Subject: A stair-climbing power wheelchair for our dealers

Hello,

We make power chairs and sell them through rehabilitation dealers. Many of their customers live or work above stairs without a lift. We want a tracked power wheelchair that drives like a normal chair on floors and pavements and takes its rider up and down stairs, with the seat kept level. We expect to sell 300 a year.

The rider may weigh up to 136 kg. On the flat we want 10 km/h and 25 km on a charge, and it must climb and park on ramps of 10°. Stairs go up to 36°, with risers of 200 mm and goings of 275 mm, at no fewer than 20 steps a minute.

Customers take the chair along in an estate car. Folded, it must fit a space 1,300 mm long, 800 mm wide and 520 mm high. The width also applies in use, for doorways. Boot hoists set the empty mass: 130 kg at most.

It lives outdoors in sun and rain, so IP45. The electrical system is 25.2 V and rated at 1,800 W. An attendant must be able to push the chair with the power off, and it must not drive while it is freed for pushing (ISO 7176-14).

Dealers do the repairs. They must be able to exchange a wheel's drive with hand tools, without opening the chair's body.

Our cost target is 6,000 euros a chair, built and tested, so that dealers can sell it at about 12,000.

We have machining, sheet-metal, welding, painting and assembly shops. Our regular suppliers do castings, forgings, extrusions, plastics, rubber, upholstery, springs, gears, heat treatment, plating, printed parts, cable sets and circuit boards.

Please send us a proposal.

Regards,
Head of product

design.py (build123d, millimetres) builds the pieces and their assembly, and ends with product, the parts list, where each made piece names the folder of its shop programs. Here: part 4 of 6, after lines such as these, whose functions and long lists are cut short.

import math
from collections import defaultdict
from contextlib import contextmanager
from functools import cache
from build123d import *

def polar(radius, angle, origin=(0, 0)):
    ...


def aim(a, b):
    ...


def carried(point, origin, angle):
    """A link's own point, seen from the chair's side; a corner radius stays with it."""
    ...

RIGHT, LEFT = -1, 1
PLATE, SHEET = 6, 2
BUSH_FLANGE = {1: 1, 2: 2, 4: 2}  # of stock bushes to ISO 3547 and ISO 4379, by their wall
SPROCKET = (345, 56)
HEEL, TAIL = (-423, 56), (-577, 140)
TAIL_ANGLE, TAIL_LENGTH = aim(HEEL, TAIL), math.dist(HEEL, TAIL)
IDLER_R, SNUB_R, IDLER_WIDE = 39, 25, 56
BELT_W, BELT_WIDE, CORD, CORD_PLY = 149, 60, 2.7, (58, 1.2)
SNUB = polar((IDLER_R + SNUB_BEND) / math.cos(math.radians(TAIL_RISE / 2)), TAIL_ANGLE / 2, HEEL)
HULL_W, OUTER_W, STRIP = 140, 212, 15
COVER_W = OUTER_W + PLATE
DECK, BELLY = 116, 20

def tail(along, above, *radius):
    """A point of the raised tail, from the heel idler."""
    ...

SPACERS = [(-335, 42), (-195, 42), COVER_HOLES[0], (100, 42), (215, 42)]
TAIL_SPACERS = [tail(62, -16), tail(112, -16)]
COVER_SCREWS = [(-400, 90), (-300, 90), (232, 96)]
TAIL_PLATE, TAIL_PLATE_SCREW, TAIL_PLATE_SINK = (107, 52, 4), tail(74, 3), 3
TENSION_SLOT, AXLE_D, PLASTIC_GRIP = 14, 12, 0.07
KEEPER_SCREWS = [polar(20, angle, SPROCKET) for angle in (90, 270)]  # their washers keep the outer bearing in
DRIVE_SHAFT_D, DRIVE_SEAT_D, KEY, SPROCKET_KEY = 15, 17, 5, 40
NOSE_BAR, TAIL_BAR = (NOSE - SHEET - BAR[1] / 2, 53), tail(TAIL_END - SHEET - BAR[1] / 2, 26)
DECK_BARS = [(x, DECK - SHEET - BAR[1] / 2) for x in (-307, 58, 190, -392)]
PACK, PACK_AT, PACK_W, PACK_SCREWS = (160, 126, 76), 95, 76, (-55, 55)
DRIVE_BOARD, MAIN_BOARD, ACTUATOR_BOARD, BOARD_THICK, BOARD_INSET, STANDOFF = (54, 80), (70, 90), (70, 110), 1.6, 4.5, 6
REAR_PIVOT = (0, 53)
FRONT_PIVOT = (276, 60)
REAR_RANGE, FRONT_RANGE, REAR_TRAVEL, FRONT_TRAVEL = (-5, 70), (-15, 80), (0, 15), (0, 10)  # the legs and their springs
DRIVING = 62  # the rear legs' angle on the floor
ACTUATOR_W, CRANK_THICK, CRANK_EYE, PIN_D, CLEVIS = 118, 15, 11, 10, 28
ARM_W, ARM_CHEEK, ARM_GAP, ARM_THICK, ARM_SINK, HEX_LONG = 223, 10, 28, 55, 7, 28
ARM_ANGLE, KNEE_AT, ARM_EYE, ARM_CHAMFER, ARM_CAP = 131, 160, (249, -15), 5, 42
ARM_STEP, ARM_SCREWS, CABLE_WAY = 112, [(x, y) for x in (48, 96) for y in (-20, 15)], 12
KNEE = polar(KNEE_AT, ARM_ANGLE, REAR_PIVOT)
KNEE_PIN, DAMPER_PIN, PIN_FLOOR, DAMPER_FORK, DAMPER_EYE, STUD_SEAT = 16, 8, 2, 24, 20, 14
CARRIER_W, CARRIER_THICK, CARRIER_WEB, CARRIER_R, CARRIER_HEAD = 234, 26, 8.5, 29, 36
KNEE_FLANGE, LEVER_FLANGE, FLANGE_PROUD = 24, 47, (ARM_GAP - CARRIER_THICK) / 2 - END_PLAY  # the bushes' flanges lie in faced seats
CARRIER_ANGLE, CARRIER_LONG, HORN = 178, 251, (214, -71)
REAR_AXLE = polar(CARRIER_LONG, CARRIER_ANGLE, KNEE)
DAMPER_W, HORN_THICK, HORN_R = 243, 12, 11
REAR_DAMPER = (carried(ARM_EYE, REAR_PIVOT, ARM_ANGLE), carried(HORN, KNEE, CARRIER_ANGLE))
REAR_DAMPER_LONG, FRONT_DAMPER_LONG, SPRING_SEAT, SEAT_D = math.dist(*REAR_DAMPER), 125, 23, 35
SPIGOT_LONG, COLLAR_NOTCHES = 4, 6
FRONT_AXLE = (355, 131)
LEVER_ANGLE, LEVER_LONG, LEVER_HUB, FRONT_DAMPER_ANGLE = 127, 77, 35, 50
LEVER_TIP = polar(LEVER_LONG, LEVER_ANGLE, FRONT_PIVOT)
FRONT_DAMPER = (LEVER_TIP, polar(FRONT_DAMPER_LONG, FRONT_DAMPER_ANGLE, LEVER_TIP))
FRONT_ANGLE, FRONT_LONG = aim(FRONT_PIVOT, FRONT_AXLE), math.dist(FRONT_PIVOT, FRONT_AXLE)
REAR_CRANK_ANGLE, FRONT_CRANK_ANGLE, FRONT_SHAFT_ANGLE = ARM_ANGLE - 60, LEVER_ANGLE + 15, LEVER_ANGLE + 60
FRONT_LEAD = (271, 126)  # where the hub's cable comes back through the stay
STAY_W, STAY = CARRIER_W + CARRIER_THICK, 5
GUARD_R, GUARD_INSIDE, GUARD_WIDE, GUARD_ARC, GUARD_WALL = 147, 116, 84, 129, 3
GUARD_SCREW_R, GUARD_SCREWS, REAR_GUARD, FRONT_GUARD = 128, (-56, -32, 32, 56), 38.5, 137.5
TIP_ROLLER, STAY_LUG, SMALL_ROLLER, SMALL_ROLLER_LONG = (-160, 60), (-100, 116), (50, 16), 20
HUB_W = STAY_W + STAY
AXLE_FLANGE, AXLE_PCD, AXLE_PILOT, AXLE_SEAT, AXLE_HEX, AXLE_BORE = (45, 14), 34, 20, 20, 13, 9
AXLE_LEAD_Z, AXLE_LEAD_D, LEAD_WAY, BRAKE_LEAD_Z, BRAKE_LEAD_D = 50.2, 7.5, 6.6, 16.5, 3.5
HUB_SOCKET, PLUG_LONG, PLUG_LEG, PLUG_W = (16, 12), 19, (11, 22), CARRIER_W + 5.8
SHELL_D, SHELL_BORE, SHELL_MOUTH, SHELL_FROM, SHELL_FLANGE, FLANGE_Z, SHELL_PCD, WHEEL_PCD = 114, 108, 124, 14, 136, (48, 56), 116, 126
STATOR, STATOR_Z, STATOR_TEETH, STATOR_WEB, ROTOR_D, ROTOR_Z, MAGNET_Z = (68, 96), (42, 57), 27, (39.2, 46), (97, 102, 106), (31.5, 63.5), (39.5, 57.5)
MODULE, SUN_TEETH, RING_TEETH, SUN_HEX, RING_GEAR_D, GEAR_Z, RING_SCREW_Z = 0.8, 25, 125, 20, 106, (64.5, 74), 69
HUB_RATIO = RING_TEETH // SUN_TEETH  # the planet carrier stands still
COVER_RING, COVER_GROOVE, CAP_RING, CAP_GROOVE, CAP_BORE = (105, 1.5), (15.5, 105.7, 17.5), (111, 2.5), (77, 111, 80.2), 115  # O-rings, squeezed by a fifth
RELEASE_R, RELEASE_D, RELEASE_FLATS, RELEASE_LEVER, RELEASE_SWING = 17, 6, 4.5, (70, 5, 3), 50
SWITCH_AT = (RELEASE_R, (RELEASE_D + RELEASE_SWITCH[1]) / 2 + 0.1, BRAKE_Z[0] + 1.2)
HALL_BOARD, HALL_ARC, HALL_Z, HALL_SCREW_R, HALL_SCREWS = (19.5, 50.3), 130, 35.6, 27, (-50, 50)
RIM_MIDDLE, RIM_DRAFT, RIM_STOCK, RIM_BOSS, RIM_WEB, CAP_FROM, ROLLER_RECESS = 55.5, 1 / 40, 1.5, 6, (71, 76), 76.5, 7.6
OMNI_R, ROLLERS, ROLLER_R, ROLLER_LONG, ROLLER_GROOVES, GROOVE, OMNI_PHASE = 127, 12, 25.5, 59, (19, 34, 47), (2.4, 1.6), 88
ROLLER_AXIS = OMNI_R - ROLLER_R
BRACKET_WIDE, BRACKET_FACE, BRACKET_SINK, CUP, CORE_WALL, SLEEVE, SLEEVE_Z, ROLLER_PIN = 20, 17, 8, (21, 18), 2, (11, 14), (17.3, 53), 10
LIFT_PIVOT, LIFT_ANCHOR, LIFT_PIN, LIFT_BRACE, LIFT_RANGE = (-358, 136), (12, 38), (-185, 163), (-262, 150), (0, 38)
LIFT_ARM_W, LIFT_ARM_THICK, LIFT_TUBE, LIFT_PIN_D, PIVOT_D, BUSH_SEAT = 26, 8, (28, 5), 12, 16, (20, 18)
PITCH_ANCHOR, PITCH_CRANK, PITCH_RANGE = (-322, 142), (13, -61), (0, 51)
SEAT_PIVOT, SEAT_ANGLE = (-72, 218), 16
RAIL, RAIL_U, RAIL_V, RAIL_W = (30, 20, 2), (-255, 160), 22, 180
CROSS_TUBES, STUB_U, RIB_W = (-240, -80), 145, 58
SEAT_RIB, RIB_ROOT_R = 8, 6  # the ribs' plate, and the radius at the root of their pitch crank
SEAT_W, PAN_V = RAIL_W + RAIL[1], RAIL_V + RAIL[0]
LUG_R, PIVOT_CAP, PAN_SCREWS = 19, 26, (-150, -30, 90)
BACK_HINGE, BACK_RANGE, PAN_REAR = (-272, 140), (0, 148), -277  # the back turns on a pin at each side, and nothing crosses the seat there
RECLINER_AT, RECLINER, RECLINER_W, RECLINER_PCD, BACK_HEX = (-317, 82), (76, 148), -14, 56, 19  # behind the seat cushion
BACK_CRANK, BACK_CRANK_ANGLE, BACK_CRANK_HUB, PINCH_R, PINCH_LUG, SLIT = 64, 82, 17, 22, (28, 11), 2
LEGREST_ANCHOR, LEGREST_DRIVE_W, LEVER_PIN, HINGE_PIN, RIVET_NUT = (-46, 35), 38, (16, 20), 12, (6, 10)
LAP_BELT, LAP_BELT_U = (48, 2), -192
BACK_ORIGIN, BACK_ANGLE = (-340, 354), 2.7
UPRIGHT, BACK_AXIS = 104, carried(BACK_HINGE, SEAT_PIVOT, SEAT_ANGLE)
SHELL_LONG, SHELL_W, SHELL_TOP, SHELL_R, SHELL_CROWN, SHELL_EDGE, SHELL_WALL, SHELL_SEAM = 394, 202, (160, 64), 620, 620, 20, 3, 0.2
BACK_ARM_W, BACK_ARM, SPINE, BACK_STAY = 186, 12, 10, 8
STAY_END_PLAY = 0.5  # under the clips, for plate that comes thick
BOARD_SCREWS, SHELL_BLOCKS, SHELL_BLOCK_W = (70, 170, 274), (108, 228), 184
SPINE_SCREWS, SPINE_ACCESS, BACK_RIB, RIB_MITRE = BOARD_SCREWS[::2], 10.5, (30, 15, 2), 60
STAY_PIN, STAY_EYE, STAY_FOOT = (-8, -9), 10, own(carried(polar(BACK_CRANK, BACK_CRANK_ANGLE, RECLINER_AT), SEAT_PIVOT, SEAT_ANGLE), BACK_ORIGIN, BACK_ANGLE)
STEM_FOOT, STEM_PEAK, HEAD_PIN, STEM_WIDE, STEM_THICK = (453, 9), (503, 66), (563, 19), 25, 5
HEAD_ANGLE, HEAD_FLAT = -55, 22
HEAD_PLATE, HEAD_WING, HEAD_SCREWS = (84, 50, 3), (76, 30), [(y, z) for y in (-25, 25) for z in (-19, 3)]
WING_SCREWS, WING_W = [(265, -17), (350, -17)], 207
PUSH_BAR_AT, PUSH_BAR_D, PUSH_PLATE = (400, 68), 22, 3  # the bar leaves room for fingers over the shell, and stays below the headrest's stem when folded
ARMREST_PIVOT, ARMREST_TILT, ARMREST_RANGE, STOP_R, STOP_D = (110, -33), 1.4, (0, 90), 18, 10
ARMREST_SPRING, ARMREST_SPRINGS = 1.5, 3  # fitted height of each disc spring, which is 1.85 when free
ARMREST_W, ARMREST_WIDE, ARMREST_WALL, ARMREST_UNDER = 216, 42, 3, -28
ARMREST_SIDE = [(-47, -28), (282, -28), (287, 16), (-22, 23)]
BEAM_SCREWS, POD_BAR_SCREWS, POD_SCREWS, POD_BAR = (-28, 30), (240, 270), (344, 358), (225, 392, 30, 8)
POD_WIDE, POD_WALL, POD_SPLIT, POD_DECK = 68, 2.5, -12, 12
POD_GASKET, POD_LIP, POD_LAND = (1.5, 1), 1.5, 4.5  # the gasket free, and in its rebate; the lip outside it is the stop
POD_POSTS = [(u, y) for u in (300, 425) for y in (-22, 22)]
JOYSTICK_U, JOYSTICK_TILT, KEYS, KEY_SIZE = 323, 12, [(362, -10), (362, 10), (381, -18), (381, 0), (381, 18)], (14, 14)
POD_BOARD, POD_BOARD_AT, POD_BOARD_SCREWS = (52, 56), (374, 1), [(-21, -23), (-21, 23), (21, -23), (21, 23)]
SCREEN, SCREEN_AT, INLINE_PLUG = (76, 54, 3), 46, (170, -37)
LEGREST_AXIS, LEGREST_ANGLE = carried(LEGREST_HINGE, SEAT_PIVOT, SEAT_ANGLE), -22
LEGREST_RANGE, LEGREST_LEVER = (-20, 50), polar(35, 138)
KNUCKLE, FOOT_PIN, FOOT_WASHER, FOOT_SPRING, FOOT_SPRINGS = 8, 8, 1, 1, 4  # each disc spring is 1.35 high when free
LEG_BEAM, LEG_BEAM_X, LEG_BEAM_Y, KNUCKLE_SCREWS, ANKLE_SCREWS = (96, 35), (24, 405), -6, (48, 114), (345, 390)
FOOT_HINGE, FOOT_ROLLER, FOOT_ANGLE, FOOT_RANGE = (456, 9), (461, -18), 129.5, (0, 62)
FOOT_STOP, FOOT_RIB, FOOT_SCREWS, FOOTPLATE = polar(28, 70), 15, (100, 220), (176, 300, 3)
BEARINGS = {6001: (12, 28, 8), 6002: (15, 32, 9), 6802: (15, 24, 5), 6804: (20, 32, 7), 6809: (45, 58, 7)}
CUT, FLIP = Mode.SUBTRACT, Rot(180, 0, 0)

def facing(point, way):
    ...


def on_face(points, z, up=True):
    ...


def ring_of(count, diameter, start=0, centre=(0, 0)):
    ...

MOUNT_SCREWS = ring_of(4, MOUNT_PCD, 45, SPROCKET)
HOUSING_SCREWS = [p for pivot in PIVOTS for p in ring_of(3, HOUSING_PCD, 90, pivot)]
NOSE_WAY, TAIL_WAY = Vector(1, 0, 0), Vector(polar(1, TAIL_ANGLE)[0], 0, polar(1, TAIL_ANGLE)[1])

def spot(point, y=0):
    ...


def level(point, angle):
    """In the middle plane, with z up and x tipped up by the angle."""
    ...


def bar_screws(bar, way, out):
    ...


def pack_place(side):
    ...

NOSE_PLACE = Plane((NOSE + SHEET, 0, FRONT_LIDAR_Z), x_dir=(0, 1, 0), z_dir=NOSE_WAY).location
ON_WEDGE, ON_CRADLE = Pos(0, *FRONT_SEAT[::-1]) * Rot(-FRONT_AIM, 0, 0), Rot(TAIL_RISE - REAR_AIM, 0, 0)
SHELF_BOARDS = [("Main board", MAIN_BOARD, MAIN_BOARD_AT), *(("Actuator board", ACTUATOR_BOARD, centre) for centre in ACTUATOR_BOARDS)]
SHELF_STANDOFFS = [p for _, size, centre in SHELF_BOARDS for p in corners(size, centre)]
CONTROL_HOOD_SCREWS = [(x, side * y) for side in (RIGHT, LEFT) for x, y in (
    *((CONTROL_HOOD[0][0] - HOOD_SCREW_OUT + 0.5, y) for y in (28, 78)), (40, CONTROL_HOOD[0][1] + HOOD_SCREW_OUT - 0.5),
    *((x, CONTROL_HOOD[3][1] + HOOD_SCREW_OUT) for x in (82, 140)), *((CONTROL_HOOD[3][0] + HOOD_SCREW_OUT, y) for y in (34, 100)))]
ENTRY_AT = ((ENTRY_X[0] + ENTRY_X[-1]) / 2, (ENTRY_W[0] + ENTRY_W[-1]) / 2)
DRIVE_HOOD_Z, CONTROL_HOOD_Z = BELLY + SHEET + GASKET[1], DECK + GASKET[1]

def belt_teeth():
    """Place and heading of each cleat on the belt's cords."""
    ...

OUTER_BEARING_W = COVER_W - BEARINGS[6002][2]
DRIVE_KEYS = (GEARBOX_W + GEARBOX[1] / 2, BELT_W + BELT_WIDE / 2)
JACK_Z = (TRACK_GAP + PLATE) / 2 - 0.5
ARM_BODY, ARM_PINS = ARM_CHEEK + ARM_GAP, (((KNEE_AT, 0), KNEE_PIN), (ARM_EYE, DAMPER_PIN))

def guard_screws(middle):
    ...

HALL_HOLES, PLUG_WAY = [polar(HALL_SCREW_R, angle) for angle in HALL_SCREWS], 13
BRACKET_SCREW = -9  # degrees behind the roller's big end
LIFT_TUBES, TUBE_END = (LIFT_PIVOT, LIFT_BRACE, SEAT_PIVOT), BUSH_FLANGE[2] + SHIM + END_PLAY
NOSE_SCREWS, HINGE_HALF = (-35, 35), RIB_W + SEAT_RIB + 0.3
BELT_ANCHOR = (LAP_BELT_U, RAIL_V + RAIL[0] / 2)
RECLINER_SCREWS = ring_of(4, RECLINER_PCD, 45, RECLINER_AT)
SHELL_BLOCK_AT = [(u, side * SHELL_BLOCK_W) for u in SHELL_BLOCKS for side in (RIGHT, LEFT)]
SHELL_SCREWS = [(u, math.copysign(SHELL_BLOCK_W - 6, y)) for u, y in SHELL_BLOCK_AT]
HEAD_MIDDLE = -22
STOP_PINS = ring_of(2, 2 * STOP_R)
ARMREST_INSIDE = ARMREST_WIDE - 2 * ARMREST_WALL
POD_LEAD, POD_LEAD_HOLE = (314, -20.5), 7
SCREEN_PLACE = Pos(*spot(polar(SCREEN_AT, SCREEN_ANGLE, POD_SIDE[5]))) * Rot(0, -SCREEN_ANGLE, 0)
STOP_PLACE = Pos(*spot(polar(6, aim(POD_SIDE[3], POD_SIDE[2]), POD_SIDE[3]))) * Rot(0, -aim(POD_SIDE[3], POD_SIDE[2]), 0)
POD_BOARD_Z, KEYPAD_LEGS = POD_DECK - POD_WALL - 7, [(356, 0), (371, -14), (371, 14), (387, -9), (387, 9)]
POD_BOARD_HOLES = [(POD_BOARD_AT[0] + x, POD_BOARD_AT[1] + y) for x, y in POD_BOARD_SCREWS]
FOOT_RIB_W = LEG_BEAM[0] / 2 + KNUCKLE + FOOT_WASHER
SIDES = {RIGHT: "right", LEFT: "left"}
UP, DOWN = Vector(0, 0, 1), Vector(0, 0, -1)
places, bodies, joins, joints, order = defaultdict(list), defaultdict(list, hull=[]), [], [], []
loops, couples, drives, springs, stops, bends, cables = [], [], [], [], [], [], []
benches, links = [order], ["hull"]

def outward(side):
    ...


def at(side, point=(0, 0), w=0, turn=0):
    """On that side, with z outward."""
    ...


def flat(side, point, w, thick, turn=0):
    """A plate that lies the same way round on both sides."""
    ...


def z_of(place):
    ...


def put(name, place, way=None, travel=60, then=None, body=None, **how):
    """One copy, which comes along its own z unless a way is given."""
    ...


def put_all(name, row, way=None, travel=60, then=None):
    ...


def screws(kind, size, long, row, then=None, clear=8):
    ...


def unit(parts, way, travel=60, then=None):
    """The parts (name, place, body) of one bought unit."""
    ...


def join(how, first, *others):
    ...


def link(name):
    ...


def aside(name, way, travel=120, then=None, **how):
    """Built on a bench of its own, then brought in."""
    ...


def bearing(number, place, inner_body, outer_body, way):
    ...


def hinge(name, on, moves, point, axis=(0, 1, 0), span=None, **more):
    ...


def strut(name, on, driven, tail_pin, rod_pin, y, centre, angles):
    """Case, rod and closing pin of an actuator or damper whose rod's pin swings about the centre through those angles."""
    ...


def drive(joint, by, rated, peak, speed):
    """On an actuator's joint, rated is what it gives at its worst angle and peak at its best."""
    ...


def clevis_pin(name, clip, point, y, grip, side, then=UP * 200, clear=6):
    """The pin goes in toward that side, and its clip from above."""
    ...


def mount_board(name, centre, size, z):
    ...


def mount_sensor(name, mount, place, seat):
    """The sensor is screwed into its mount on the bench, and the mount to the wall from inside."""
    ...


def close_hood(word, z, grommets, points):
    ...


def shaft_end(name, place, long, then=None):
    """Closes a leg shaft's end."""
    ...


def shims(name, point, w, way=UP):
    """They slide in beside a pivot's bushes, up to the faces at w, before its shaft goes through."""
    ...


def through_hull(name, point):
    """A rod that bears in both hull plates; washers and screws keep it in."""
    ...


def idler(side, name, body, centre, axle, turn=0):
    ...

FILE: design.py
def sprocket_axis(side):
    """Turned so that a gap meets the belt's foremost lug."""
    return at(side, SPROCKET, 0, aim(SPROCKET, max(point for point, _ in belt_teeth())))


def track_drive(side):
    """Returns the shaft and the sprocket."""
    word, middle = SIDES[side], BELT_W + BELT_WIDE / 2
    body, axis, motor_at = f"{word} sprocket", sprocket_axis(side), at(side, SPROCKET)
    with aside(f"{word} track motor", outward(-side), 8, UP * 200):
        by = unit([("Track motor", motor_at * Pos(0, 0, DRIVE_KEYS[0]), "hull"), ("Track motor output", axis * Pos(0, 0, DRIVE_KEYS[0]), body)], UP)
        mount = put("Motor mount", motor_at)
    screws("Sunk", 5, 80, [at(side, point, HULL_W + PLATE) for point in MOUNT_SCREWS])
    with link(body), aside(f"{word} drive shaft", outward(side), 220):
        shaft = put("Drive shaft", axis)
        inner, outer = unit([(f"Bearing 6002 {ring}", axis * Pos(0, 0, HULL_W + PLATE - BEARINGS[6002][2]), b) for ring, b in (("inner", body), ("outer", "hull"))], outward(-side), 140)
        join("press", shaft, inner)
        join("press", mount, outer)
        for z, d in zip(DRIVE_KEYS, (DRIVE_SHAFT_D, DRIVE_SEAT_D)):
            join("press", shaft, put("Key", axis * Plane((d / 2 - 3, 0, z), x_dir=(0, 0, 1), z_dir=(1, 0, 0)).location))
        sprocket = put("Sprocket", axis * Pos(0, 0, middle - IDLER_WIDE / 2), travel=80)
        put("Set screw M6x12", axis * facing((-DRIVE_SEAT_D / 2 - 11.99, 0, middle), (-1, 0, 0)))
    hinge(f"{word} track", "hull", body, spot(SPROCKET, side * middle))
    drive(f"{word} track", by, 60, 130, 270)  # 20 A rated, 43 A at the peak; the controller holds it to 27 A, 80 N m
    return shaft, sprocket


def track(side, shaft, sprocket):
    word, middle = SIDES[side], BELT_W + BELT_WIDE / 2
    wheels = [idler(side, "Idler", f"{word} heel idler", HEEL, "Idler axle"), idler(side, "Idler", f"{word} tail idler", TAIL, "Tension axle", TAIL_ANGLE)]
    with aside(f"{word} belt", outward(side), in_place="wound"):  # the endless belt is laid on slack from the side
        cords = put("Belt cords", at(RIGHT, w=-side * middle))
        belt = put("Belt", at(RIGHT, w=-side * middle), in_place="poured")
    join("overmould", belt, cords)
    for wheel, name in zip(wheels, ("heel", "tail")):
        couples.append({"follows": f"{word} {name} idler", "drive": f"{word} track", "between": [wheel, sprocket], "belt": belt})
    idler(side, "Snub roller", f"{word} snub roller", SNUB, "Idler axle")
    for name in ("Slide strip", "Tail strip"):
        put(name, flat(side, (0, 0), OUTER_W - STRIP, STRIP), outward(side))
    plate = put(f"{word.title()} outer plate", at(side, w=OUTER_W))
    inner, outer = bearing(6002, sprocket_axis(side) * Pos(0, 0, OUTER_BEARING_W), f"{word} sprocket", "hull", outward(side))
    join("press", shaft, inner)
    join("press", plate, outer)  # a push fit, kept in by the two washers
    put_all("Keeper washer", [at(side, point, COVER_W) for point in KEEPER_SCREWS])
    screws("Button", 4, 6, [at(side, point, COVER_W + 1) for point in KEEPER_SCREWS])
    screws("Sunk", 6, 16, [at(side, point, COVER_W) for point in (*SPACERS, *TAIL_SPACERS, HEEL, SNUB)])
    screws("Sunk", 5, 16, [at(side, point, COVER_W) for point in HOUSING_SCREWS])
    put_all("Set screw M4x20", [facing(spot(tail(TAIL_LENGTH - TENSION_SLOT + 20, 0), side * (middle + end * JACK_Z)), TAIL_WAY) for end in (-1, 1)])


def track_cover(side):
    cover = put(f"{SIDES[side].title()} track cover", at(side, w=COVER_W), travel=100)
    screws("Button", 5, 8, [at(side, point, COVER_W + SHEET) for point in COVER_SCREWS])
    join("glue", cover, put("Tail plate", at(side, TAIL_PLATE_SCREW, COVER_W + SHEET, TAIL_ANGLE)))  # tape keeps it from turning on its screw
    screws("Button", 5, 8, [at(side, TAIL_PLATE_SCREW, COVER_W + SHEET + TAIL_PLATE[2] - TAIL_PLATE_SINK)])


def decks():
    with aside("front deck", UP, 150):
        deck = put("Front deck", Pos())
        join("press", deck, *put_all("Standoff", on_face(SHELF_STANDOFFS, DECK - SHEET), DOWN), *put_all("Short standoff", on_face(CONTROL_HOOD_SCREWS, DECK - SHEET), DOWN))
        put_all("Entry plate", [Pos(ENTRY_AT[0], side * ENTRY_AT[1], DECK - SHEET) for side in SIDES])
        mount_sensor("Lidar", "Nose wedge", NOSE_PLACE, ON_WEDGE)
        for name, size, centre in SHELF_BOARDS:
            mount_board(name, centre, size, DECK + STANDOFF)
        close_hood("Control", CONTROL_HOOD_Z, {}, CONTROL_HOOD_SCREWS)
    screws("Button", 5, 12, bar_screws(DECK_BARS[1], UP, SHEET))
    screws("Button", 5, 16, bar_screws(NOSE_BAR, NOSE_WAY, 2 * SHEET))
    for side in SIDES:
        put("Battery", pack_place(side), travel=150)
        screws("Button", 5, 10, [pack_place(side) * p for p in on_face([(x, 0) for x in PACK_SCREWS], -SHEET, up=False)])
    put("Battery lid", Pos(), travel=120)
    screws("Button", 5, 16, bar_screws(DECK_BARS[3], UP, 2 * SHEET))
    screws("Button", 5, 16, bar_screws(TAIL_BAR, TAIL_WAY, 2 * SHEET))


def hub_drive(place, corner, phase):
    """Returns the shell and the brake's lever; phase turns the shell's bolt circle."""
    carrier, wheel, rotor = (f"{corner} {body}" for body in ("carrier", "wheel", "rotor"))
    spun, leads, out = place * Rot(0, 0, phase), place * Rot(0, 0, 90), z_of(place)
    axle = put("Hub axle", place, body=carrier)
    join("press", axle, put("Lead sleeve", leads * facing((AXLE_BORE / 2 + 0.4, 0, AXLE_LEAD_Z), (1, 0, 0)), travel=20, body=carrier))
    join("glue", axle, put("Hub socket", place * FLIP, body=carrier))
    with link(wheel), aside(f"{wheel} cover", out):
        cover = put("Hub cover", spun)
        put("Cover ring", place * Pos(0, 0, sum(COVER_GROOVE[::2]) / 2), in_place="opened")
        inner, outer = bearing(6809, place * Pos(0, 0, SHELL_FROM - BEARINGS[6809][2]), carrier, wheel, out)
        join("press", axle, inner)
        join("press", cover, outer, put("Hub seal", place * Pos(0, 0, 2), -out))
    shaft_at = place * Pos(RELEASE_R, 0)
    lever_at = Plane(shaft_at.position, x_dir=spot(polar(1, -90 - RELEASE_SWING / 2)), z_dir=out).location
    brake, _, release, _ = unit([("Brake", place, carrier), ("Brake disc", place, rotor), ("Brake release", lever_at, f"{corner} release"),
                                 ("Release switch", place * Pos(*SWITCH_AT), carrier)], out, 100)
    join("glue", axle, brake)  # the release's shaft keys it to the flange
    with aside(f"{wheel} rotor cover", out):
        lid = put("Rotor cover", place, body=rotor)
        inner, outer = bearing(6804, place * Pos(0, 0, ROTOR_Z[0]), carrier, rotor, out)
    join("press", lid, outer)
    with link(carrier), aside(f"{wheel} stator", out):
        core = put("Stator carrier", leads)
        stator = put("Stator", place)
        put_all("Board spacer", [leads * p for p in on_face(HALL_HOLES, STATOR_WEB[0], up=False)])
        put("Hall board", leads * Pos(0, 0, HALL_Z), -out)
        screws("Button", 3, 10, [leads * p for p in on_face(HALL_HOLES, HALL_Z, up=False)])
    join("press", core, stator)
    join("press", axle, inner, core)
    with link(rotor), aside(f"{wheel} rotor", out):  # pressed up on the bench; a mandrel on the axle guides it over the stator
        bell = put("Rotor hub", place)
        magnets = put("Rotor", place, -out)
        inner, outer = bearing(6802, place * Pos(0, 0, 55), carrier, rotor, -out)
    join("press", bell, magnets, outer)
    join("glue", magnets, lid)
    join("press", axle, inner)
    with link(wheel):
        with aside(f"{wheel} shell", out):  # the gears go into it on the bench, and slide onto both hexagons
            shell = put("Hub shell", spun)
            inner, outer = bearing(6001, place * Pos(0, 0, 77), carrier, wheel, -out)
            sun, _, ring = unit([("Sun gear", place, rotor), ("Planet carrier", place, carrier), ("Ring gear", spun, wheel)], -out, 80)
            for end in (-1, 1):
                put("Set screw M4x5", spun * facing((end * (SHELL_D / 2 - 0.11), 0, RING_SCREW_Z), (end, 0, 0)), travel=20)
        screws("Sunk", 3, 10, [spun * p for p in on_face(ring_of(6, SHELL_PCD), SHELL_FROM - 4, up=False)])
    join("press", shell, ring, outer)
    join("press", axle, inner)
    with link(carrier):
        put("Axle washer", place * Pos(0, 0, 85))
        screws("Button", 5, 8, [place * Pos(0, 0, 86.2)])
    handle = put("Release lever", lever_at * Pos(0, 0, -1 - RELEASE_LEVER[2]), -out, body=f"{corner} release")
    join("glue", release, handle)
    hinge(wheel, carrier, wheel, (place * Pos(0, 0, 55)).position)
    hinge(rotor, carrier, rotor, (place * Pos(0, 0, 55)).position)
    hinge(f"{corner} release", carrier, f"{corner} release", shaft_at.position, (0, -1, 0), (0, RELEASE_SWING), holds_by=[release, brake])
    couples.append({"follows": rotor, "drive": wheel, "ratio": -HUB_RATIO, "between": [sun, ring], "unit": True})
    drive(wheel, [stator, magnets], 20, 55, 1500)  # 0.18 N m/A, 5:1 and 95%: 24 A rated, 65 A at the peak
    return shell, handle


def wheel_cap(name, place, shell):
    """It is pushed over an O-ring in the hub's shell."""
    join("press", put("Cap ring", place * Pos(0, 0, sum(CAP_GROOVE[::2]) / 2), in_place="opened"), shell, put(name, place))


def plain_wheel(place, shell, corner):
    with aside(f"{corner} wheel rim", z_of(place)):
        rim = put("Rim", place)
        join("glue", rim, put("Tyre", place * Pos(0, 0, RIM_MIDDLE)))
    screws("Button", 5, 14, [place * p for p in on_face(ring_of(ROLLERS // 2, WHEEL_PCD), FLANGE_Z[1] + RIM_BOSS)])
    wheel_cap("Rear cap", place, shell)


def omni_wheel(place, shell, corner):
    wheel, middle = f"{corner} wheel", FLANGE_Z[1] + BRACKET_WIDE / 2
    stations, spread = [place * Pos(0, 0, middle) * Rot(0, 0, BRACKET_SCREW - 90 + 360 * k / ROLLERS) for k in range(ROLLERS)], {}
    with aside(f"{wheel} rollers", z_of(place)):  # the nested ring is opened out in a jig to take its last roller
        for k, station in enumerate(stations, 1):
            axis, name = station * facing((0, ROLLER_AXIS, 0), (1, 0, 0)), f"{corner} roller {k}"
            with aside(name, Plane(station * Rot(0, 0, -8)).y_dir, 70, **({"aside": dict(spread)} if k == ROLLERS else {})):
                bracket = put("Roller bracket", station)
                with link(name), aside(f"{name} and sleeve", z_of(axis)):
                    core, tread, sleeve = put("Roller core", axis), put("Roller", axis, in_place="poured"), put("Roller sleeve", axis, -z_of(axis))
                pin = put("Roller pin", axis)
            join("press", bracket, pin)
            join("overmould", tread, core)
            join("press", core, sleeve)
            spread.update(dict.fromkeys((bracket, core, tread, sleeve, pin), list((Plane(station).y_dir - Plane(stations[-1]).y_dir) * 60)))
            hinge(name, wheel, name, (axis * Pos(0, 0, 35)).position, z_of(axis))
    screws("Cap", 5, 20, [place * p for p in on_face(ring_of(ROLLERS, WHEEL_PCD), FLANGE_Z[1] + BRACKET_WIDE - BRACKET_SINK)], clear=16)
    wheel_cap("Front cap", place, shell)


def carrier_bushes(name, carrier, place, flange):
    sink = flange - FLANGE_PROUD
    join("press", carrier, put(name, place * Pos(0, 0, sink) * FLIP), put(name, place * Pos(0, 0, CARRIER_THICK - sink)))


def damper(side, corner, coil, kind, cushion, ends, centre, sense, travel, **more):
    """Coil-over unit from the leg's eye to the carrier's horn."""
    (eye, horn), name = ends, f"{corner} damper"
    lean = aim(eye, horn)
    along, seats = spot(polar(1, lean)), [spot(polar(run, lean, eye), side * DAMPER_W) for run in (SPRING_SEAT, math.dist(eye, horn) - SPRING_SEAT)]
    with aside(name, -along):
        rod = put(f"{kind} rod", at(side, eye, DAMPER_W, lean), body=f"{name} case")
        buffer = put(cushion, facing(seats[0] + along * SPIGOT_LONG, along), body=f"{name} case")
        spring = put(coil, facing(seats[0], along), body=f"{name} rod")
        body = put(f"{kind} body", at(side, horn, DAMPER_W, lean), along, 130, body=f"{name} rod")
    join("press", rod, buffer)
    join("press", spring, body)  # the end coil grips the seat's spigot
    bends.append([buffer, body])
    with link(f"{name} rod"):
        clevis_pin("Damper pin", "Clip 6", horn, side * DAMPER_W, DAMPER_FORK, side, None)
    springs.append({"copy": spring, "from": [f"{name} case", list(seats[0])], "to": [f"{name} rod", list(seats[1])]})
    hinge(f"{corner} spring", f"{corner} leg", f"{corner} carrier", spot(centre, side * (CARRIER_W + CARRIER_THICK / 2)), (0, -sense, 0), travel, holds_by="load", **more)
    strut(name, f"{corner} leg", f"{corner} carrier", eye, horn, side * DAMPER_W, centre, [sense * a for a in travel])


def small_roller(name, on, place, screw="Shoulder screw 8x20"):
    put("Small roller", place * Pos(0, 0, 0.2), travel=10, then=UP * 80, body=name)
    put(screw, place * Pos(0, 0, SMALL_ROLLER_LONG), travel=33, then=UP * 80)
    hinge(name, on, name, (place * Pos(0, 0, SMALL_ROLLER_LONG / 2)).position)

def wheel_on_carrier(side, corner, axle, stay, middle, build, lead_angle):
    """The hub is screwed to the carrier and plugged in; rim or rollers follow from outside."""
    out, place = outward(side), at(side, axle, HUB_W, -90)
    with aside(f"{corner} mudguard", out):
        plate = put(stay, flat(side, axle, STAY_W, STAY))
        put("Mudguard", at(side, axle, HUB_W, middle), travel=100)
        screws("Button", 5, 8, [at(side, carried(point, axle, 0), HUB_W + GUARD_WALL) for point in guard_screws(middle)])
        if build is plain_wheel:
            small_roller(f"{corner} anti-tip roller", f"{corner} carrier", at(side, carried(TIP_ROLLER, axle, 0), STAY_W) * FLIP)
            put("Nut M6", at(side, carried(TIP_ROLLER, axle, 0), HUB_W))
            screws("Button", 4, 6, [at(side, carried(STAY_LUG, axle, 0), HUB_W)])
    phase = 0 if build is plain_wheel else OMNI_PHASE - BRACKET_SCREW
    with aside(f"{corner} hub", out, 150):
        shell, handle = hub_drive(place, corner, phase)
    stops.extend({"joint": f"{corner} release", "at": end, "between": [handle, plate]} for end in (0, RELEASE_SWING))
    screws("Cap", 6, 25, [at(side, point, STAY_W - CARRIER_WEB) * FLIP for point in ring_of(4, AXLE_PCD, 45, axle)], UP * 300 if build is omni_wheel else None, 18)
    put("Hub plug", at(side, axle, HUB_W - HUB_SOCKET[1], lead_angle) * FLIP, travel=22, then=UP * 300 if build is omni_wheel else None)
    with link(f"{corner} wheel"):
        build(place * Rot(0, 0, phase), shell, corner)


def rear_leg(side):
    word, out = SIDES[side], outward(side)
    corner, arm_at = f"{word} rear", at(side, REAR_PIVOT, ARM_W, ARM_ANGLE)
    with link(f"{corner} leg"):
        with aside(f"{corner} leg", out, 150):
            arm = put(f"{word.title()} rear arm", arm_at)
            join("press", arm, put(f"Dowel {KNEE_PIN}x50", at(side, KNEE, ARM_W + PIN_FLOOR)), put(f"Dowel {DAMPER_PIN}x50", at(side, REAR_DAMPER[0], ARM_W + PIN_FLOOR)))
            with link(f"{corner} carrier"), aside(f"{corner} carrier", out):
                place = at(side, KNEE, CARRIER_W, CARRIER_ANGLE)
                carrier_bushes("Knee bush", put(f"{word.title()} rear carrier", place), place, BUSH_FLANGE[1])
                damper(side, corner, "Rear spring", "Rear damper", "Rear buffer", REAR_DAMPER, KNEE, -1, REAR_TRAVEL, after={f"{corner} leg": DRIVING})
                wheel_on_carrier(side, corner, REAR_AXLE, "Rear stay", REAR_GUARD, plain_wheel, CARRIER_ANGLE + 180)
            put("Damper spacer", at(side, REAR_DAMPER[0], ARM_W + ARM_BODY - 7.9))
            cheek = put(f"{word.title()} arm cheek", arm_at * Pos(0, 0, ARM_BODY))
            screws("Cap", 6, 40, [at(side, carried(point, REAR_PIVOT, ARM_ANGLE), ARM_W + ARM_SINK) * FLIP for point in ARM_SCREWS])
        shaft_end("End washer", at(side, REAR_PIVOT, ARM_W + HEX_LONG, REAR_CRANK_ANGLE), 12)
        join("press", cheek, put("Arm cap", arm_at * Pos(0, 0, ARM_THICK - 3)))


def front_leg(side):
    word, out = SIDES[side], outward(side)
    corner, lever_at = f"{word} front", at(side, FRONT_PIVOT, ARM_W, LEVER_ANGLE)
    with link(f"{corner} leg"):
        with aside(f"{corner} lever", out):
            join("press", put("Front lever", lever_at), put("Damper stud", at(side, LEVER_TIP, ARM_W) * FLIP))
        with link(f"{corner} carrier"), aside(f"{corner} carrier", out):
            place = at(side, FRONT_PIVOT, CARRIER_W, FRONT_ANGLE)
            carrier_bushes("Lever bush", put(f"{word.title()} front carrier", place), place, BUSH_FLANGE[2])
            damper(side, corner, "Front spring", "Damper", "Bump buffer", FRONT_DAMPER, FRONT_PIVOT, 1, FRONT_TRAVEL)
        shaft_end("Lever cap", at(side, FRONT_PIVOT, ARM_W + ARM_BODY, FRONT_SHAFT_ANGLE), 20)
        put("Clip 6", at(side, LEVER_TIP, ARM_W + ARM_CHEEK + DAMPER_EYE + 0.22, -90), UP, 12, out * 60)
    with link(f"{corner} carrier"):
        wheel_on_carrier(side, corner, FRONT_AXLE, "Front stay", FRONT_GUARD, omni_wheel, aim(FRONT_AXLE, FRONT_LEAD))


def seat_point(point):
    return carried(point, SEAT_PIVOT, SEAT_ANGLE)


PITCH_PIN, PITCH_W = seat_point(PITCH_CRANK), RIB_W + SEAT_RIB / 2
RAISED = {"seat lift": LIFT_RANGE[1]}  # the controller lifts the seat before it tips it far forward, drops the legrest or reclines
LEGREST_PIN = carried(LEGREST_LEVER, LEGREST_AXIS, LEGREST_ANGLE)
SEAT, BACK, LEGREST = level(SEAT_PIVOT, SEAT_ANGLE), level(BACK_ORIGIN, BACK_ANGLE), level(LEGREST_AXIS, LEGREST_ANGLE)
ARMREST_AXIS, ARMREST_ANGLE = carried(ARMREST_PIVOT, BACK_ORIGIN, BACK_ANGLE), BACK_ANGLE + ARMREST_TILT
RECLINER_AXIS, CRANK_TURN = seat_point(RECLINER_AT), SEAT_ANGLE + BACK_CRANK_ANGLE
RECLINER_OUTPUT = at(LEFT, RECLINER_AXIS, RECLINER_W + 0.5, CRANK_TURN + 150)
STAY_ENDS = [carried(p, BACK_ORIGIN, BACK_ANGLE) for p in (STAY_PIN, STAY_FOOT)]
CRANK_RANGE, STAY_RANGE = (-0.1, 175.3), (-91.7, 0.1)  # what the back's range asks of them


def seat_lift():
    with link("lift arm"), aside("seat lift", UP, 250):
        with aside("lift arm", UP):
            arms = put_all("Lift arm", [flat(side, (0, 0), LIFT_ARM_W, LIFT_ARM_THICK) for side in SIDES])
            tubes = [put(name, at(RIGHT, point), travel=200) for name, point in zip(("Lift pivot tube", "Lift brace", "Lift head tube"), LIFT_TUBES)]
            for arm in arms:  # MIG fillets
                join("weld", arm, *tubes)
            join("weld", tubes[0], *(put("Pitch lug", flat(side, (0, 0), PITCH_W - PLATE / 2, PLATE), outward(side), 100) for side in SIDES))
        for tube, point, w in ((tubes[0], LIFT_PIVOT, HULL_W), (tubes[2], SEAT_PIVOT, RIB_W)):
            join("press", tube, *(put("Pivot bush", at(side, point, w - TUBE_END)) for side in SIDES))
        lean = aim(LIFT_ANCHOR, LIFT_PIN)
        lift = unit([("Lift actuator", at(RIGHT, LIFT_ANCHOR, 0, lean), "lift actuator case"), ("Lift actuator rod", at(RIGHT, LIFT_PIN, 0, lean), "lift actuator rod")], DOWN, 100)
        clevis_pin("Lift pin", "Clip 10", LIFT_PIN, 0, 2 * (LIFT_ARM_W + LIFT_ARM_THICK), LEFT)
        lean = aim(PITCH_ANCHOR, PITCH_PIN)
        for side, word in SIDES.items():
            name = f"{word} pitch actuator"
            pitch = unit([("Pitch actuator", at(side, PITCH_ANCHOR, PITCH_W, lean), f"{name} case"), ("Pitch actuator rod", at(side, PITCH_PIN, PITCH_W, lean), f"{name} rod")],
                         UP, 28, outward(side) * 150)
            with link(f"{name} case"):
                clevis_pin("Clevis pin", "Clip 8", PITCH_ANCHOR, side * PITCH_W, CLEVIS, -side)
    shims("Pivot shim", LIFT_PIVOT, HULL_W)
    through_hull("Lift shaft", LIFT_PIVOT)
    with link("lift actuator case"):
        clevis_pin("Clevis pin", "Clip 8", LIFT_ANCHOR, 0, CLEVIS, RIGHT)
    hinge("seat lift", "hull", "lift arm", spot(LIFT_PIVOT), (0, -1, 0), LIFT_RANGE)
    strut("lift actuator", "hull", "lift arm", LIFT_ANCHOR, LIFT_PIN, 0, LIFT_PIVOT, LIFT_RANGE)
    drive("seat lift", lift, 690, 1050, 3)
    hinge("seat pitch", "lift arm", "seat", spot(SEAT_PIVOT), (0, 1, 0), PITCH_RANGE, after={**RAISED, "legrest": -10})
    for side, word in SIDES.items():
        strut(f"{word} pitch actuator", "lift arm", "seat", PITCH_ANCHOR, PITCH_PIN, side * PITCH_W, SEAT_PIVOT, [-a for a in PITCH_RANGE])
    drive("seat pitch", pitch, 660, 750, 5)  # both actuators together; at rest they hold 1210 N m, and a rider who stands on the footplate asks 780


def seat_frame():
    def plate(name, side, w, way=z_of(SEAT), travel=60):
        return put(name, flat(side, SEAT_PIVOT, w, PLATE, SEAT_ANGLE), way, travel)

    v, up = RAIL_V + RAIL[0] / 2, z_of(SEAT)
    cross = put_all("Seat cross tube", [at(RIGHT, seat_point((u, v)), 0, SEAT_ANGLE) for u in CROSS_TUBES], up)
    join("weld", cross[0], plate("Recliner bracket", LEFT, RECLINER_W - PLATE, outward(LEFT), RAIL_W))
    for side, word in SIDES.items():  # MIG fillets, in a jig
        rib = put(f"{word.title()} seat rib", flat(side, SEAT_PIVOT, RIB_W, SEAT_RIB, SEAT_ANGLE), up)
        stub = put("Seat stub", at(side, seat_point((STUB_U, v)), (RAIL_W + RIB_W + SEAT_RIB) / 2, SEAT_ANGLE), up)
        join("weld", rib, cross[1], stub)
        join("weld", cross[1], plate("Legrest lug", side, LEGREST_DRIVE_W - PLATE / 2, -up))
        rail = put("Seat rail", SEAT * Plane((RAIL_U[0], side * (RAIL_W + RAIL[1] / 2), v), x_dir=(0, 1, 0), z_dir=(1, 0, 0)).location, up)
        brackets[side] = plate("Back bracket", side, SEAT_W)
        join("weld", rail, *cross, stub, plate("Seat lug", side, SEAT_W), brackets[side])
        frame_parts[side] = rib, rail, stub


brackets, frame_parts = {}, {}


def spring_stack(name, place, count, high):
    """Disc springs in series: their long travel takes up the scatter of the plates."""
    return [put(name, place * Pos(0, 0, (k + k % 2) * high) * (FLIP if k % 2 else Pos()), z_of(place)) for k in range(count)]


def legrest():
    def point(p):
        return carried(p, LEGREST_AXIS, LEGREST_ANGLE)

    half, tread = LEG_BEAM[0] / 2, level(point(FOOT_HINGE), FOOT_ANGLE)
    root, toe = (LEGREST * Plane((x, 0, LEG_BEAM_Y), x_dir=(0, 0, 1), z_dir=(1, 0, 0)).location for x in LEG_BEAM_X)
    join("glue", put("Leg beam", root), plug := put("Beam plug", toe))
    join("press", plug, put("Step sensor", toe))  # it snaps in by its own tabs
    anchor = seat_point(LEGREST_ANCHOR)
    lean = aim(anchor, LEGREST_PIN)
    with aside("legrest actuators", UP):
        put("Lever pin", at(LEFT, LEGREST_PIN))
        for side, word in SIDES.items():
            name = f"{word} legrest actuator"
            by = unit([("Legrest actuator", at(side, anchor, LEGREST_DRIVE_W, lean), f"{name} case"), ("Legrest actuator rod", at(side, LEGREST_PIN, LEGREST_DRIVE_W, lean), f"{name} rod")], outward(side))
    drive("legrest", by, 190, 245, 7)  # both actuators together
    for side, word in SIDES.items():
        put(f"{word.title()} knuckle", at(side, LEGREST_AXIS, half, LEGREST_ANGLE))
        screws("Button", 8, 16, [at(side, point((x, LEG_BEAM_Y)), half + KNUCKLE) for x in KNUCKLE_SCREWS])
        ankle = put("Ankle plate", flat(side, LEGREST_AXIS, half, KNUCKLE, LEGREST_ANGLE), outward(side))
        screws("Button", 6, 14, [at(side, point((x, LEG_BEAM_Y)), half + KNUCKLE) for x in ANKLE_SCREWS])
        put("Friction washer", at(side, point(FOOT_HINGE), half + KNUCKLE))
        small_roller(f"{word} foot roller", "legrest", at(side, point(FOOT_ROLLER), half) * FLIP, "Shoulder screw 8x20 short")
    with link("footplate"), aside("footplate", UP):
        put("Footplate", tread * Pos(0, 0, 9))
        ribs = put_all("Foot rib", [flat(side, point(FOOT_HINGE), FOOT_RIB_W, FOOT_RIB, FOOT_ANGLE) for side in SIDES], -z_of(tread))
        screws("Button", 5, 12, [tread * Pos(x, side * (FOOT_RIB_W + FOOT_RIB / 2), 9 + FOOTPLATE[2]) for x in FOOT_SCREWS for side in SIDES])
    for side, rib in zip(SIDES, ribs):
        washer, *_ = spring_stack("Foot disc spring", at(side, point(FOOT_HINGE), FOOT_RIB_W + FOOT_RIB), FOOT_SPRINGS, FOOT_SPRING)
        put("Shoulder screw 10x20 short", at(side, point(FOOT_HINGE), FOOT_RIB_W + FOOT_RIB + FOOT_SPRINGS * FOOT_SPRING), travel=40)
        pin = put(f"Dowel {FOOT_PIN}x24", at(side, carried(FOOT_STOP, point(FOOT_HINGE), FOOT_ANGLE), half), body="footplate")
        join("press", rib, pin)
    hinge("footplate", "legrest", "footplate", spot(point(FOOT_HINGE)), (0, 1, 0), FOOT_RANGE, holds_by=[washer, rib])
    stops.extend({"joint": "footplate", "at": end, "between": [pin, ankle]} for end in FOOT_RANGE)


def pan_screws(side, above):
    return [SEAT * Pos(u, side * (RAIL_W + RAIL[1] / 2), PAN_V + above) for u in PAN_SCREWS]


def recliner():
    """The gearmotor turns a cross shaft with a crank at each end; returns its two parts."""
    rearward = -Plane(SEAT).x_dir
    motor = unit([("Recliner", at(LEFT, RECLINER_AXIS, RECLINER_W, SEAT_ANGLE), "seat"), ("Recliner output", RECLINER_OUTPUT, "recliner shaft")], rearward, 100)
    screws("Cap", 8, 20, [at(LEFT, seat_point(p), RECLINER_W - PLATE) * FLIP for p in RECLINER_SCREWS])
    with link("recliner shaft"):
        cranks = []
        for side, word in SIDES.items():
            with aside(f"{word} back crank", rearward, 100):
                cranks.append(put("Back crank", flat(side, RECLINER_AXIS, BACK_ARM_W, BACK_ARM, CRANK_TURN)))
                join("press", cranks[-1], put("Stay stud", at(side, STAY_ENDS[1], BACK_ARM_W + BACK_ARM)))
        join("clamp", put("Back shaft", at(RIGHT, RECLINER_AXIS, 0, CRANK_TURN + 90), travel=430), *cranks)
        screws("Cap", 6, 25, [flat(side, RECLINER_AXIS, BACK_ARM_W, BACK_ARM, CRANK_TURN) * facing((PINCH_LUG[1], PINCH_R, BACK_ARM / 2), (1, 0, 0)) for side in SIDES])
        put("Set screw M5x6", RECLINER_OUTPUT * facing((0, BACK_HEX / 2 + 5.99, RECLINER[1] + 7), (0, 1, 0)), travel=30)
    for side in SIDES:
        join("press", brackets[side], *put_all("Back bush", [at(side, point, SEAT_W + PLATE) for point in (BACK_AXIS, RECLINER_AXIS)]))
    hinge("recliner shaft", "seat", "recliner shaft", spot(RECLINER_AXIS), (0, -1, 0), CRANK_RANGE)
    return motor


def back_stay(side):
    """Slid onto the studs of crank and back arm from inside."""
    body, inward, w = f"{SIDES[side]} back stay", outward(-side), BACK_ARM_W - BUSH_FLANGE[1]
    with link(body), aside(body, inward, 20, UP * 100 - Plane(SEAT).x_dir * 100):
        join("press", put("Back stay", flat(side, BACK_ORIGIN, w - BACK_STAY, BACK_STAY, BACK_ANGLE)), *put_all("Stay bush", [at(side, point, w) for point in STAY_ENDS]))
    for point, holder in zip(STAY_ENDS, ("backrest", "recliner shaft")):
        put("Clip 8", at(side, point, w - BACK_STAY - STAY_END_PLAY - 0.22, -30) * FLIP, spot(polar(1, 150)), 25, body=holder)
    hinge(body, "backrest", body, spot(STAY_ENDS[0], side * (w - BACK_STAY / 2)), (0, -1, 0), STAY_RANGE)
    loops.append({"between": [body, "recliner shaft"], "at": list(spot(STAY_ENDS[1], side * (w - BACK_STAY / 2))), "axis": [0, 1, 0]})


def seat():
    up, anchor = z_of(SEAT), seat_point(LEGREST_ANCHOR)
    with link("seat"):
        with aside("seat", UP, 250):
            with aside("seat frame", UP):
                seat_frame()
            for side, (rib, rail, stub) in frame_parts.items():
                join("press", rib, put("Legrest bush", at(side, LEGREST_AXIS, RIB_W) * FLIP))
                for u, end in zip(RAIL_U, (-1, 1)):
                    join("press", rail, put("Tube plug", SEAT * Plane((u, side * (RAIL_W + RAIL[1] / 2), RAIL_V + RAIL[0] / 2), x_dir=(0, 1, 0), z_dir=(end, 0, 0)).location, travel=20))
                nose_w = (RAIL_W + RIB_W + SEAT_RIB) / 2
                mouths = [SEAT * facing((RAIL_U[1], side * nose_w + z, RAIL_V + RAIL[0] / 2), (1, 0, 0)) for z in NOSE_SCREWS]
                for tube, row in ((stub, mouths), (rail, pan_screws(side, 0))):  # rivet nuts are upset behind the wall
                    join("press", tube, *put_all("Rivet nut", [p * Pos(0, 0, -RIVET_NUT[1]) for p in row]))
                put("Seat nose", flat(side, SEAT_PIVOT, nose_w, 0, SEAT_ANGLE), Plane(SEAT).x_dir)
                screws("Cap", 4, 12, [p * Pos(0, 0, 3) for p in mouths], clear=25)
                join("glue", rail, put("Seat corner", flat(side, SEAT_PIVOT, SEAT_W, 3, SEAT_ANGLE), outward(side)))
            with link("legrest"), aside("legrest", up, 100):
                legrest()
            shims("Hinge shim", LEGREST_AXIS, RIB_W - BUSH_FLANGE[1], up)
            with link("legrest"):
                put("Hinge pin", at(RIGHT, LEGREST_AXIS), travel=280)
                for side in SIDES:
                    put("Hinge washer", at(side, LEGREST_AXIS, HINGE_HALF))
                    screws("Button", 6, 14, [at(side, LEGREST_AXIS, HINGE_HALF + 1.6)])
            for side, word in SIDES.items():
                with link(f"{word} legrest actuator case"):
                    clevis_pin("Clevis pin", "Clip 8", anchor, side * LEGREST_DRIVE_W, CLEVIS, side)
            motor = recliner()
        shims("Pivot shim", SEAT_PIVOT, RIB_W, up)
        put("Seat shaft", at(RIGHT, SEAT_PIVOT), travel=430)
        for side in SIDES:
            put("Pivot cap", at(side, SEAT_PIVOT, SEAT_W + PLATE))
        for side, word in SIDES.items():
            with link(f"{word} pitch actuator rod"):
                clevis_pin("Clevis pin", "Clip 8", PITCH_PIN, side * PITCH_W, CLEVIS, side, clear=PITCH_W - CLEVIS)
        pan = put("Seat pan", SEAT * Pos(0, 0, PAN_V), travel=20, then=UP * 15 + Plane(SEAT).x_dir * 100)
        screws("Button", 4, 8, [p for side in SIDES for p in pan_screws(side, SHEET)])
        join("glue", pan, put("Seat cushion", SEAT * Pos(0, 0, PAN_V + SHEET), travel=100))  # hook-and-loop tape
        put("Lap belt", SEAT * Pos(LAP_BELT_U, 0), travel=120)
        for side in SIDES:
            screws("Button", 6, 40, [at(side, seat_point(BELT_ANCHOR), SEAT_W + PLATE + LAP_BELT[1])])
            put("Lock nut M6", at(side, seat_point(BELT_ANCHOR), RAIL_W) * FLIP, travel=16, then=-up * 20)
    hinge("legrest", "seat", "legrest", spot(LEGREST_AXIS), (0, 1, 0), LEGREST_RANGE, after=RAISED)
    for side, word in SIDES.items():
        strut(f"{word} legrest actuator", "seat", "legrest", anchor, LEGREST_PIN, side * LEGREST_DRIVE_W, LEGREST_AXIS, [-a for a in LEGREST_RANGE])
    hinge("backrest", "seat", "backrest", spot(BACK_AXIS), (0, -1, 0), BACK_RANGE, after={**RAISED, "legrest": -10, "seat pitch": 48})
    # From upright to reclined the cranks give 1.2 times the gearmotor's torque and more, and its driver holds the back to 400 N m; folded, where it lifts only itself, they give half.
    drive("backrest", motor, 300, 400, 10)


ARMREST_MIDDLE = ARMREST_W + ARMREST_WIDE / 2


def armrest_frame(side):
    return Pos(0, side * ARMREST_MIDDLE, 0) * level(ARMREST_AXIS, ARMREST_ANGLE)


def control_pod(frame):
    with aside("pod", z_of(frame)):
        top = put("Pod top", frame)
        join("glue", top, put("Screen", frame * SCREEN_PLACE))
        join("press", top, put("Stop key", frame * STOP_PLACE))  # it snaps in by its own tabs
        stick = frame * Pos(JOYSTICK_U, 0, POD_DECK)
        unit([("Joystick", stick, links[-1]), ("Joystick knob", stick, "joystick")], z_of(frame))
        put("Joystick nut", stick * Pos(0, 0, -POD_WALL) * FLIP)
        joints.append({"name": "joystick", "type": "ball", "on": links[-1], "moves": "joystick", "at": list((stick * Pos(0, 0, 4)).position), "axis": list(z_of(frame)),
                       "range": [-JOYSTICK_TILT, JOYSTICK_TILT], "holds_by": "hand"})  # its own spring centres it
        put("Keypad", frame * Pos(0, 0, POD_DECK - POD_WALL), -z_of(frame))
        put("Pod board", frame * Pos(*POD_BOARD_AT, POD_BOARD_Z - BOARD_THICK), -z_of(frame))
        put_all("Tapping screw 2.9x9.5", [frame * p for p in on_face(POD_BOARD_HOLES, POD_BOARD_Z - BOARD_THICK, up=False)])
        with aside("pod base", -z_of(frame)):
            tub = put("Pod base", frame)
            join("press", tub, *put_all("Insert", [frame * Pos(u, 0, ARMREST_UNDER) * FLIP for u in POD_SCREWS]))  # melted in
            put("Pod grommet", frame * Pos(*POD_LEAD, ARMREST_UNDER), -z_of(frame))
            put("Pod gasket", frame * Pos(0, 0, POD_SPLIT - POD_GASKET[1]))
        put_all("Tapping screw 2.9x13", [frame * p for p in on_face(POD_POSTS, POD_SPLIT - 4, up=False)])
    put("Pod clamp", frame * Pos(0, 0, ARMREST_UNDER - POD_BAR[3] - 4), -z_of(frame))
    screws("Sunk", 5, 20, [frame * p for p in on_face([(u, 0) for u in POD_SCREWS], ARMREST_UNDER - POD_BAR[3] - 4, up=False)])


def armrest(side, arm):
    word, frame, out = SIDES[side], armrest_frame(side), outward(side)
    middle, up = flat(side, ARMREST_AXIS, ARMREST_MIDDLE, 0, ARMREST_ANGLE), z_of(frame)
    *_, washer = spring_stack("Armrest disc spring", at(side, ARMREST_AXIS, BACK_ARM_W + BACK_ARM), ARMREST_SPRINGS, ARMREST_SPRING)
    with link(f"{word} armrest"):
        with aside(f"{word} armrest", out):
            beam = put(f"{word.title()} armrest beam", middle)
            block = put("Armrest block", middle, up)
            screws("Button", 5, 12, [frame * p for p in on_face([(u, 0) for u in BEAM_SCREWS], ARMREST_UNDER, up=False)])
            put("Armrest plug", middle, up)
            if side == RIGHT:
                put("Pod bar", frame * Pos(0, 0, ARMREST_UNDER - POD_BAR[3]), -up)
            under = POD_BAR[3] * (side == RIGHT)
            seats = [frame * p for p in on_face([(u, 0) for u in POD_BAR_SCREWS], ARMREST_UNDER - under, up=False)]
            if side == RIGHT:
                put("Thumb screw", seats.pop(), travel=28)
            screws("Button", 5, 12 + under, seats)
            nose, crest = ARMREST_SIDE[2:]
            join("glue", beam, put("Armrest pad", frame * level(polar(11, aim(crest, nose), crest), aim(crest, nose))))
            for face in SIDES:
                join("glue", block, put("Armrest panel", middle * Pos(0, 0, face * (ARMREST_INSIDE / 2 + 1.5) - 1.5), outward(-face)))
            join("glue", block, put("Reflector", frame * level(polar(41, 58.5, (-122, ARMREST_UNDER)), 58.5)))
            put("Seat washer", at(side, ARMREST_AXIS, ARMREST_W), -out)
            hub = put("Armrest hub", at(side, ARMREST_AXIS, BACK_ARM_W + BACK_ARM + ARMREST_SPRINGS * ARMREST_SPRING, ARMREST_ANGLE), -out)
            pins = put_all(f"Dowel {STOP_D}x60", [at(side, carried(p, ARMREST_AXIS, ARMREST_ANGLE), BACK_ARM_W + 2) for p in STOP_PINS], -out)
            join("press", block, *pins)
            if side == RIGHT:
                control_pod(frame)
                join("glue", beam, put("Inline plug", frame * Pos(spot(INLINE_PLUG)), -up))
        put("Shoulder screw 12x30", at(side, ARMREST_AXIS, BACK_ARM_W) * FLIP)
    hinge(f"{word} armrest", "backrest", f"{word} armrest", spot(ARMREST_AXIS, side * BACK_ARM_W), (0, 1, 0), ARMREST_RANGE, holds_by=[washer, hub], after={"backrest": UPRIGHT})
    stops.extend({"joint": f"{word} armrest", "at": end, "between": [pins[0], arm]} for end in ARMREST_RANGE)


def backrest():
    def point(p):
        return carried(p, BACK_ORIGIN, BACK_ANGLE)

    up, stem = z_of(BACK), SPINE / 2 + STEM_THICK
    with link("backrest"):
        with aside("backrest", UP, 250):
            board = put("Back board", BACK * Pos(0, 0, -SHEET))
            arms = put_all("Back arm", [flat(side, BACK_ORIGIN, BACK_ARM_W, BACK_ARM, BACK_ANGLE) for side in SIDES], -up)
            put_all("Back rib", [BACK * Pos(u, 0, BACK_RIB[1] / 2) * Rot(90, 0, 0) for u in BOARD_SCREWS], up)
            screws("Button", 5, 14, [BACK * Pos(u, side * (BACK_ARM_W + BACK_ARM / 2), BACK_RIB[2]) for u in BOARD_SCREWS for side in SIDES])
            put("Spine", at(RIGHT, BACK_ORIGIN, 0, BACK_ANGLE), up)
            screws("Button", 5, 14, [BACK * p for p in on_face([(u, 0) for u in SPINE_SCREWS], BACK_RIB[1] - BACK_RIB[2], up=False)], clear=20)
            with aside("back shell", up, 100):
                shell = put("Back shell", BACK * Pos(0, 0, SHELL_SEAM))
                join("glue", shell, *put_all("Shell block", [BACK * Pos(u, y) * Rot(0, 0, 180 * (y < 0)) for u, y in SHELL_BLOCK_AT], -up))
            put_all("Tapping screw 2.9x9.5", [BACK * p for p in on_face(SHELL_SCREWS, -SHEET, up=False)])
            for side, arm in zip(SIDES, arms):
                join("press", arm, put("Stay stud", at(side, STAY_ENDS[0], BACK_ARM_W + BACK_ARM)))
                put_all("Wing spacer", [at(side, point(p), BACK_ARM_W + BACK_ARM) for p in WING_SCREWS])
                put("Push plate", flat(side, BACK_ORIGIN, WING_W - PUSH_PLATE, PUSH_PLATE, BACK_ANGLE), outward(side))
                if side == RIGHT:
                    put("Push bar", at(RIGHT, point(PUSH_BAR_AT)), outward(LEFT), 430)
                put("Side wing", flat(side, BACK_ORIGIN, WING_W, 4, BACK_ANGLE), outward(side))
                screws("Button", 5, 25, [at(side, point(p), WING_W + 4) for p in WING_SCREWS])
                screws("Button", 8, 16, [at(side, point(PUSH_BAR_AT), WING_W)])
                armrest(side, arm)
            join("glue", board, put("Back cushion", BACK * Pos(0, 0, -SHEET) * FLIP, travel=100))  # hook-and-loop tape
        for side, arm in zip(SIDES, arms):
            put("Back shim", at(side, BACK_AXIS, BACK_ARM_W + BACK_ARM), spot(polar(1, 135)), 60)
            join("press", arm, put("Back pin", at(side, BACK_AXIS, BACK_ARM_W) * FLIP, travel=30, then=spot(polar(100, 135))))
    for side in SIDES:
        back_stay(side)
    with link("backrest"):
        with aside("headrest", UP):
            head = level(point(HEAD_PIN), HEAD_ANGLE)
            frame = put("Head plate", head * Pos(0, 0, HEAD_MIDDLE))
            join("overmould", put("Headrest", head * Pos(0, 0, HEAD_MIDDLE), Plane(head).x_dir), frame)
            put("Head bracket", head, -Plane(head).x_dir)
            screws("Button", 4, 8, [head * facing((HEAD_FLAT - 5, *p), (-1, 0, 0)) for p in HEAD_SCREWS])
            for side in SIDES:
                put("Head stem", flat(side, BACK_ORIGIN, SPINE / 2, STEM_THICK, BACK_ANGLE), outward(side))
            screws("Button", 8, 30, [at(RIGHT, point(HEAD_PIN), stem)])
            put("Lock nut M8", at(LEFT, point(HEAD_PIN), stem))
        screws("Button", 10, 35, [at(RIGHT, point(STEM_FOOT), stem)], UP * 100)
        put("Lock nut M10", at(LEFT, point(STEM_FOOT), stem))
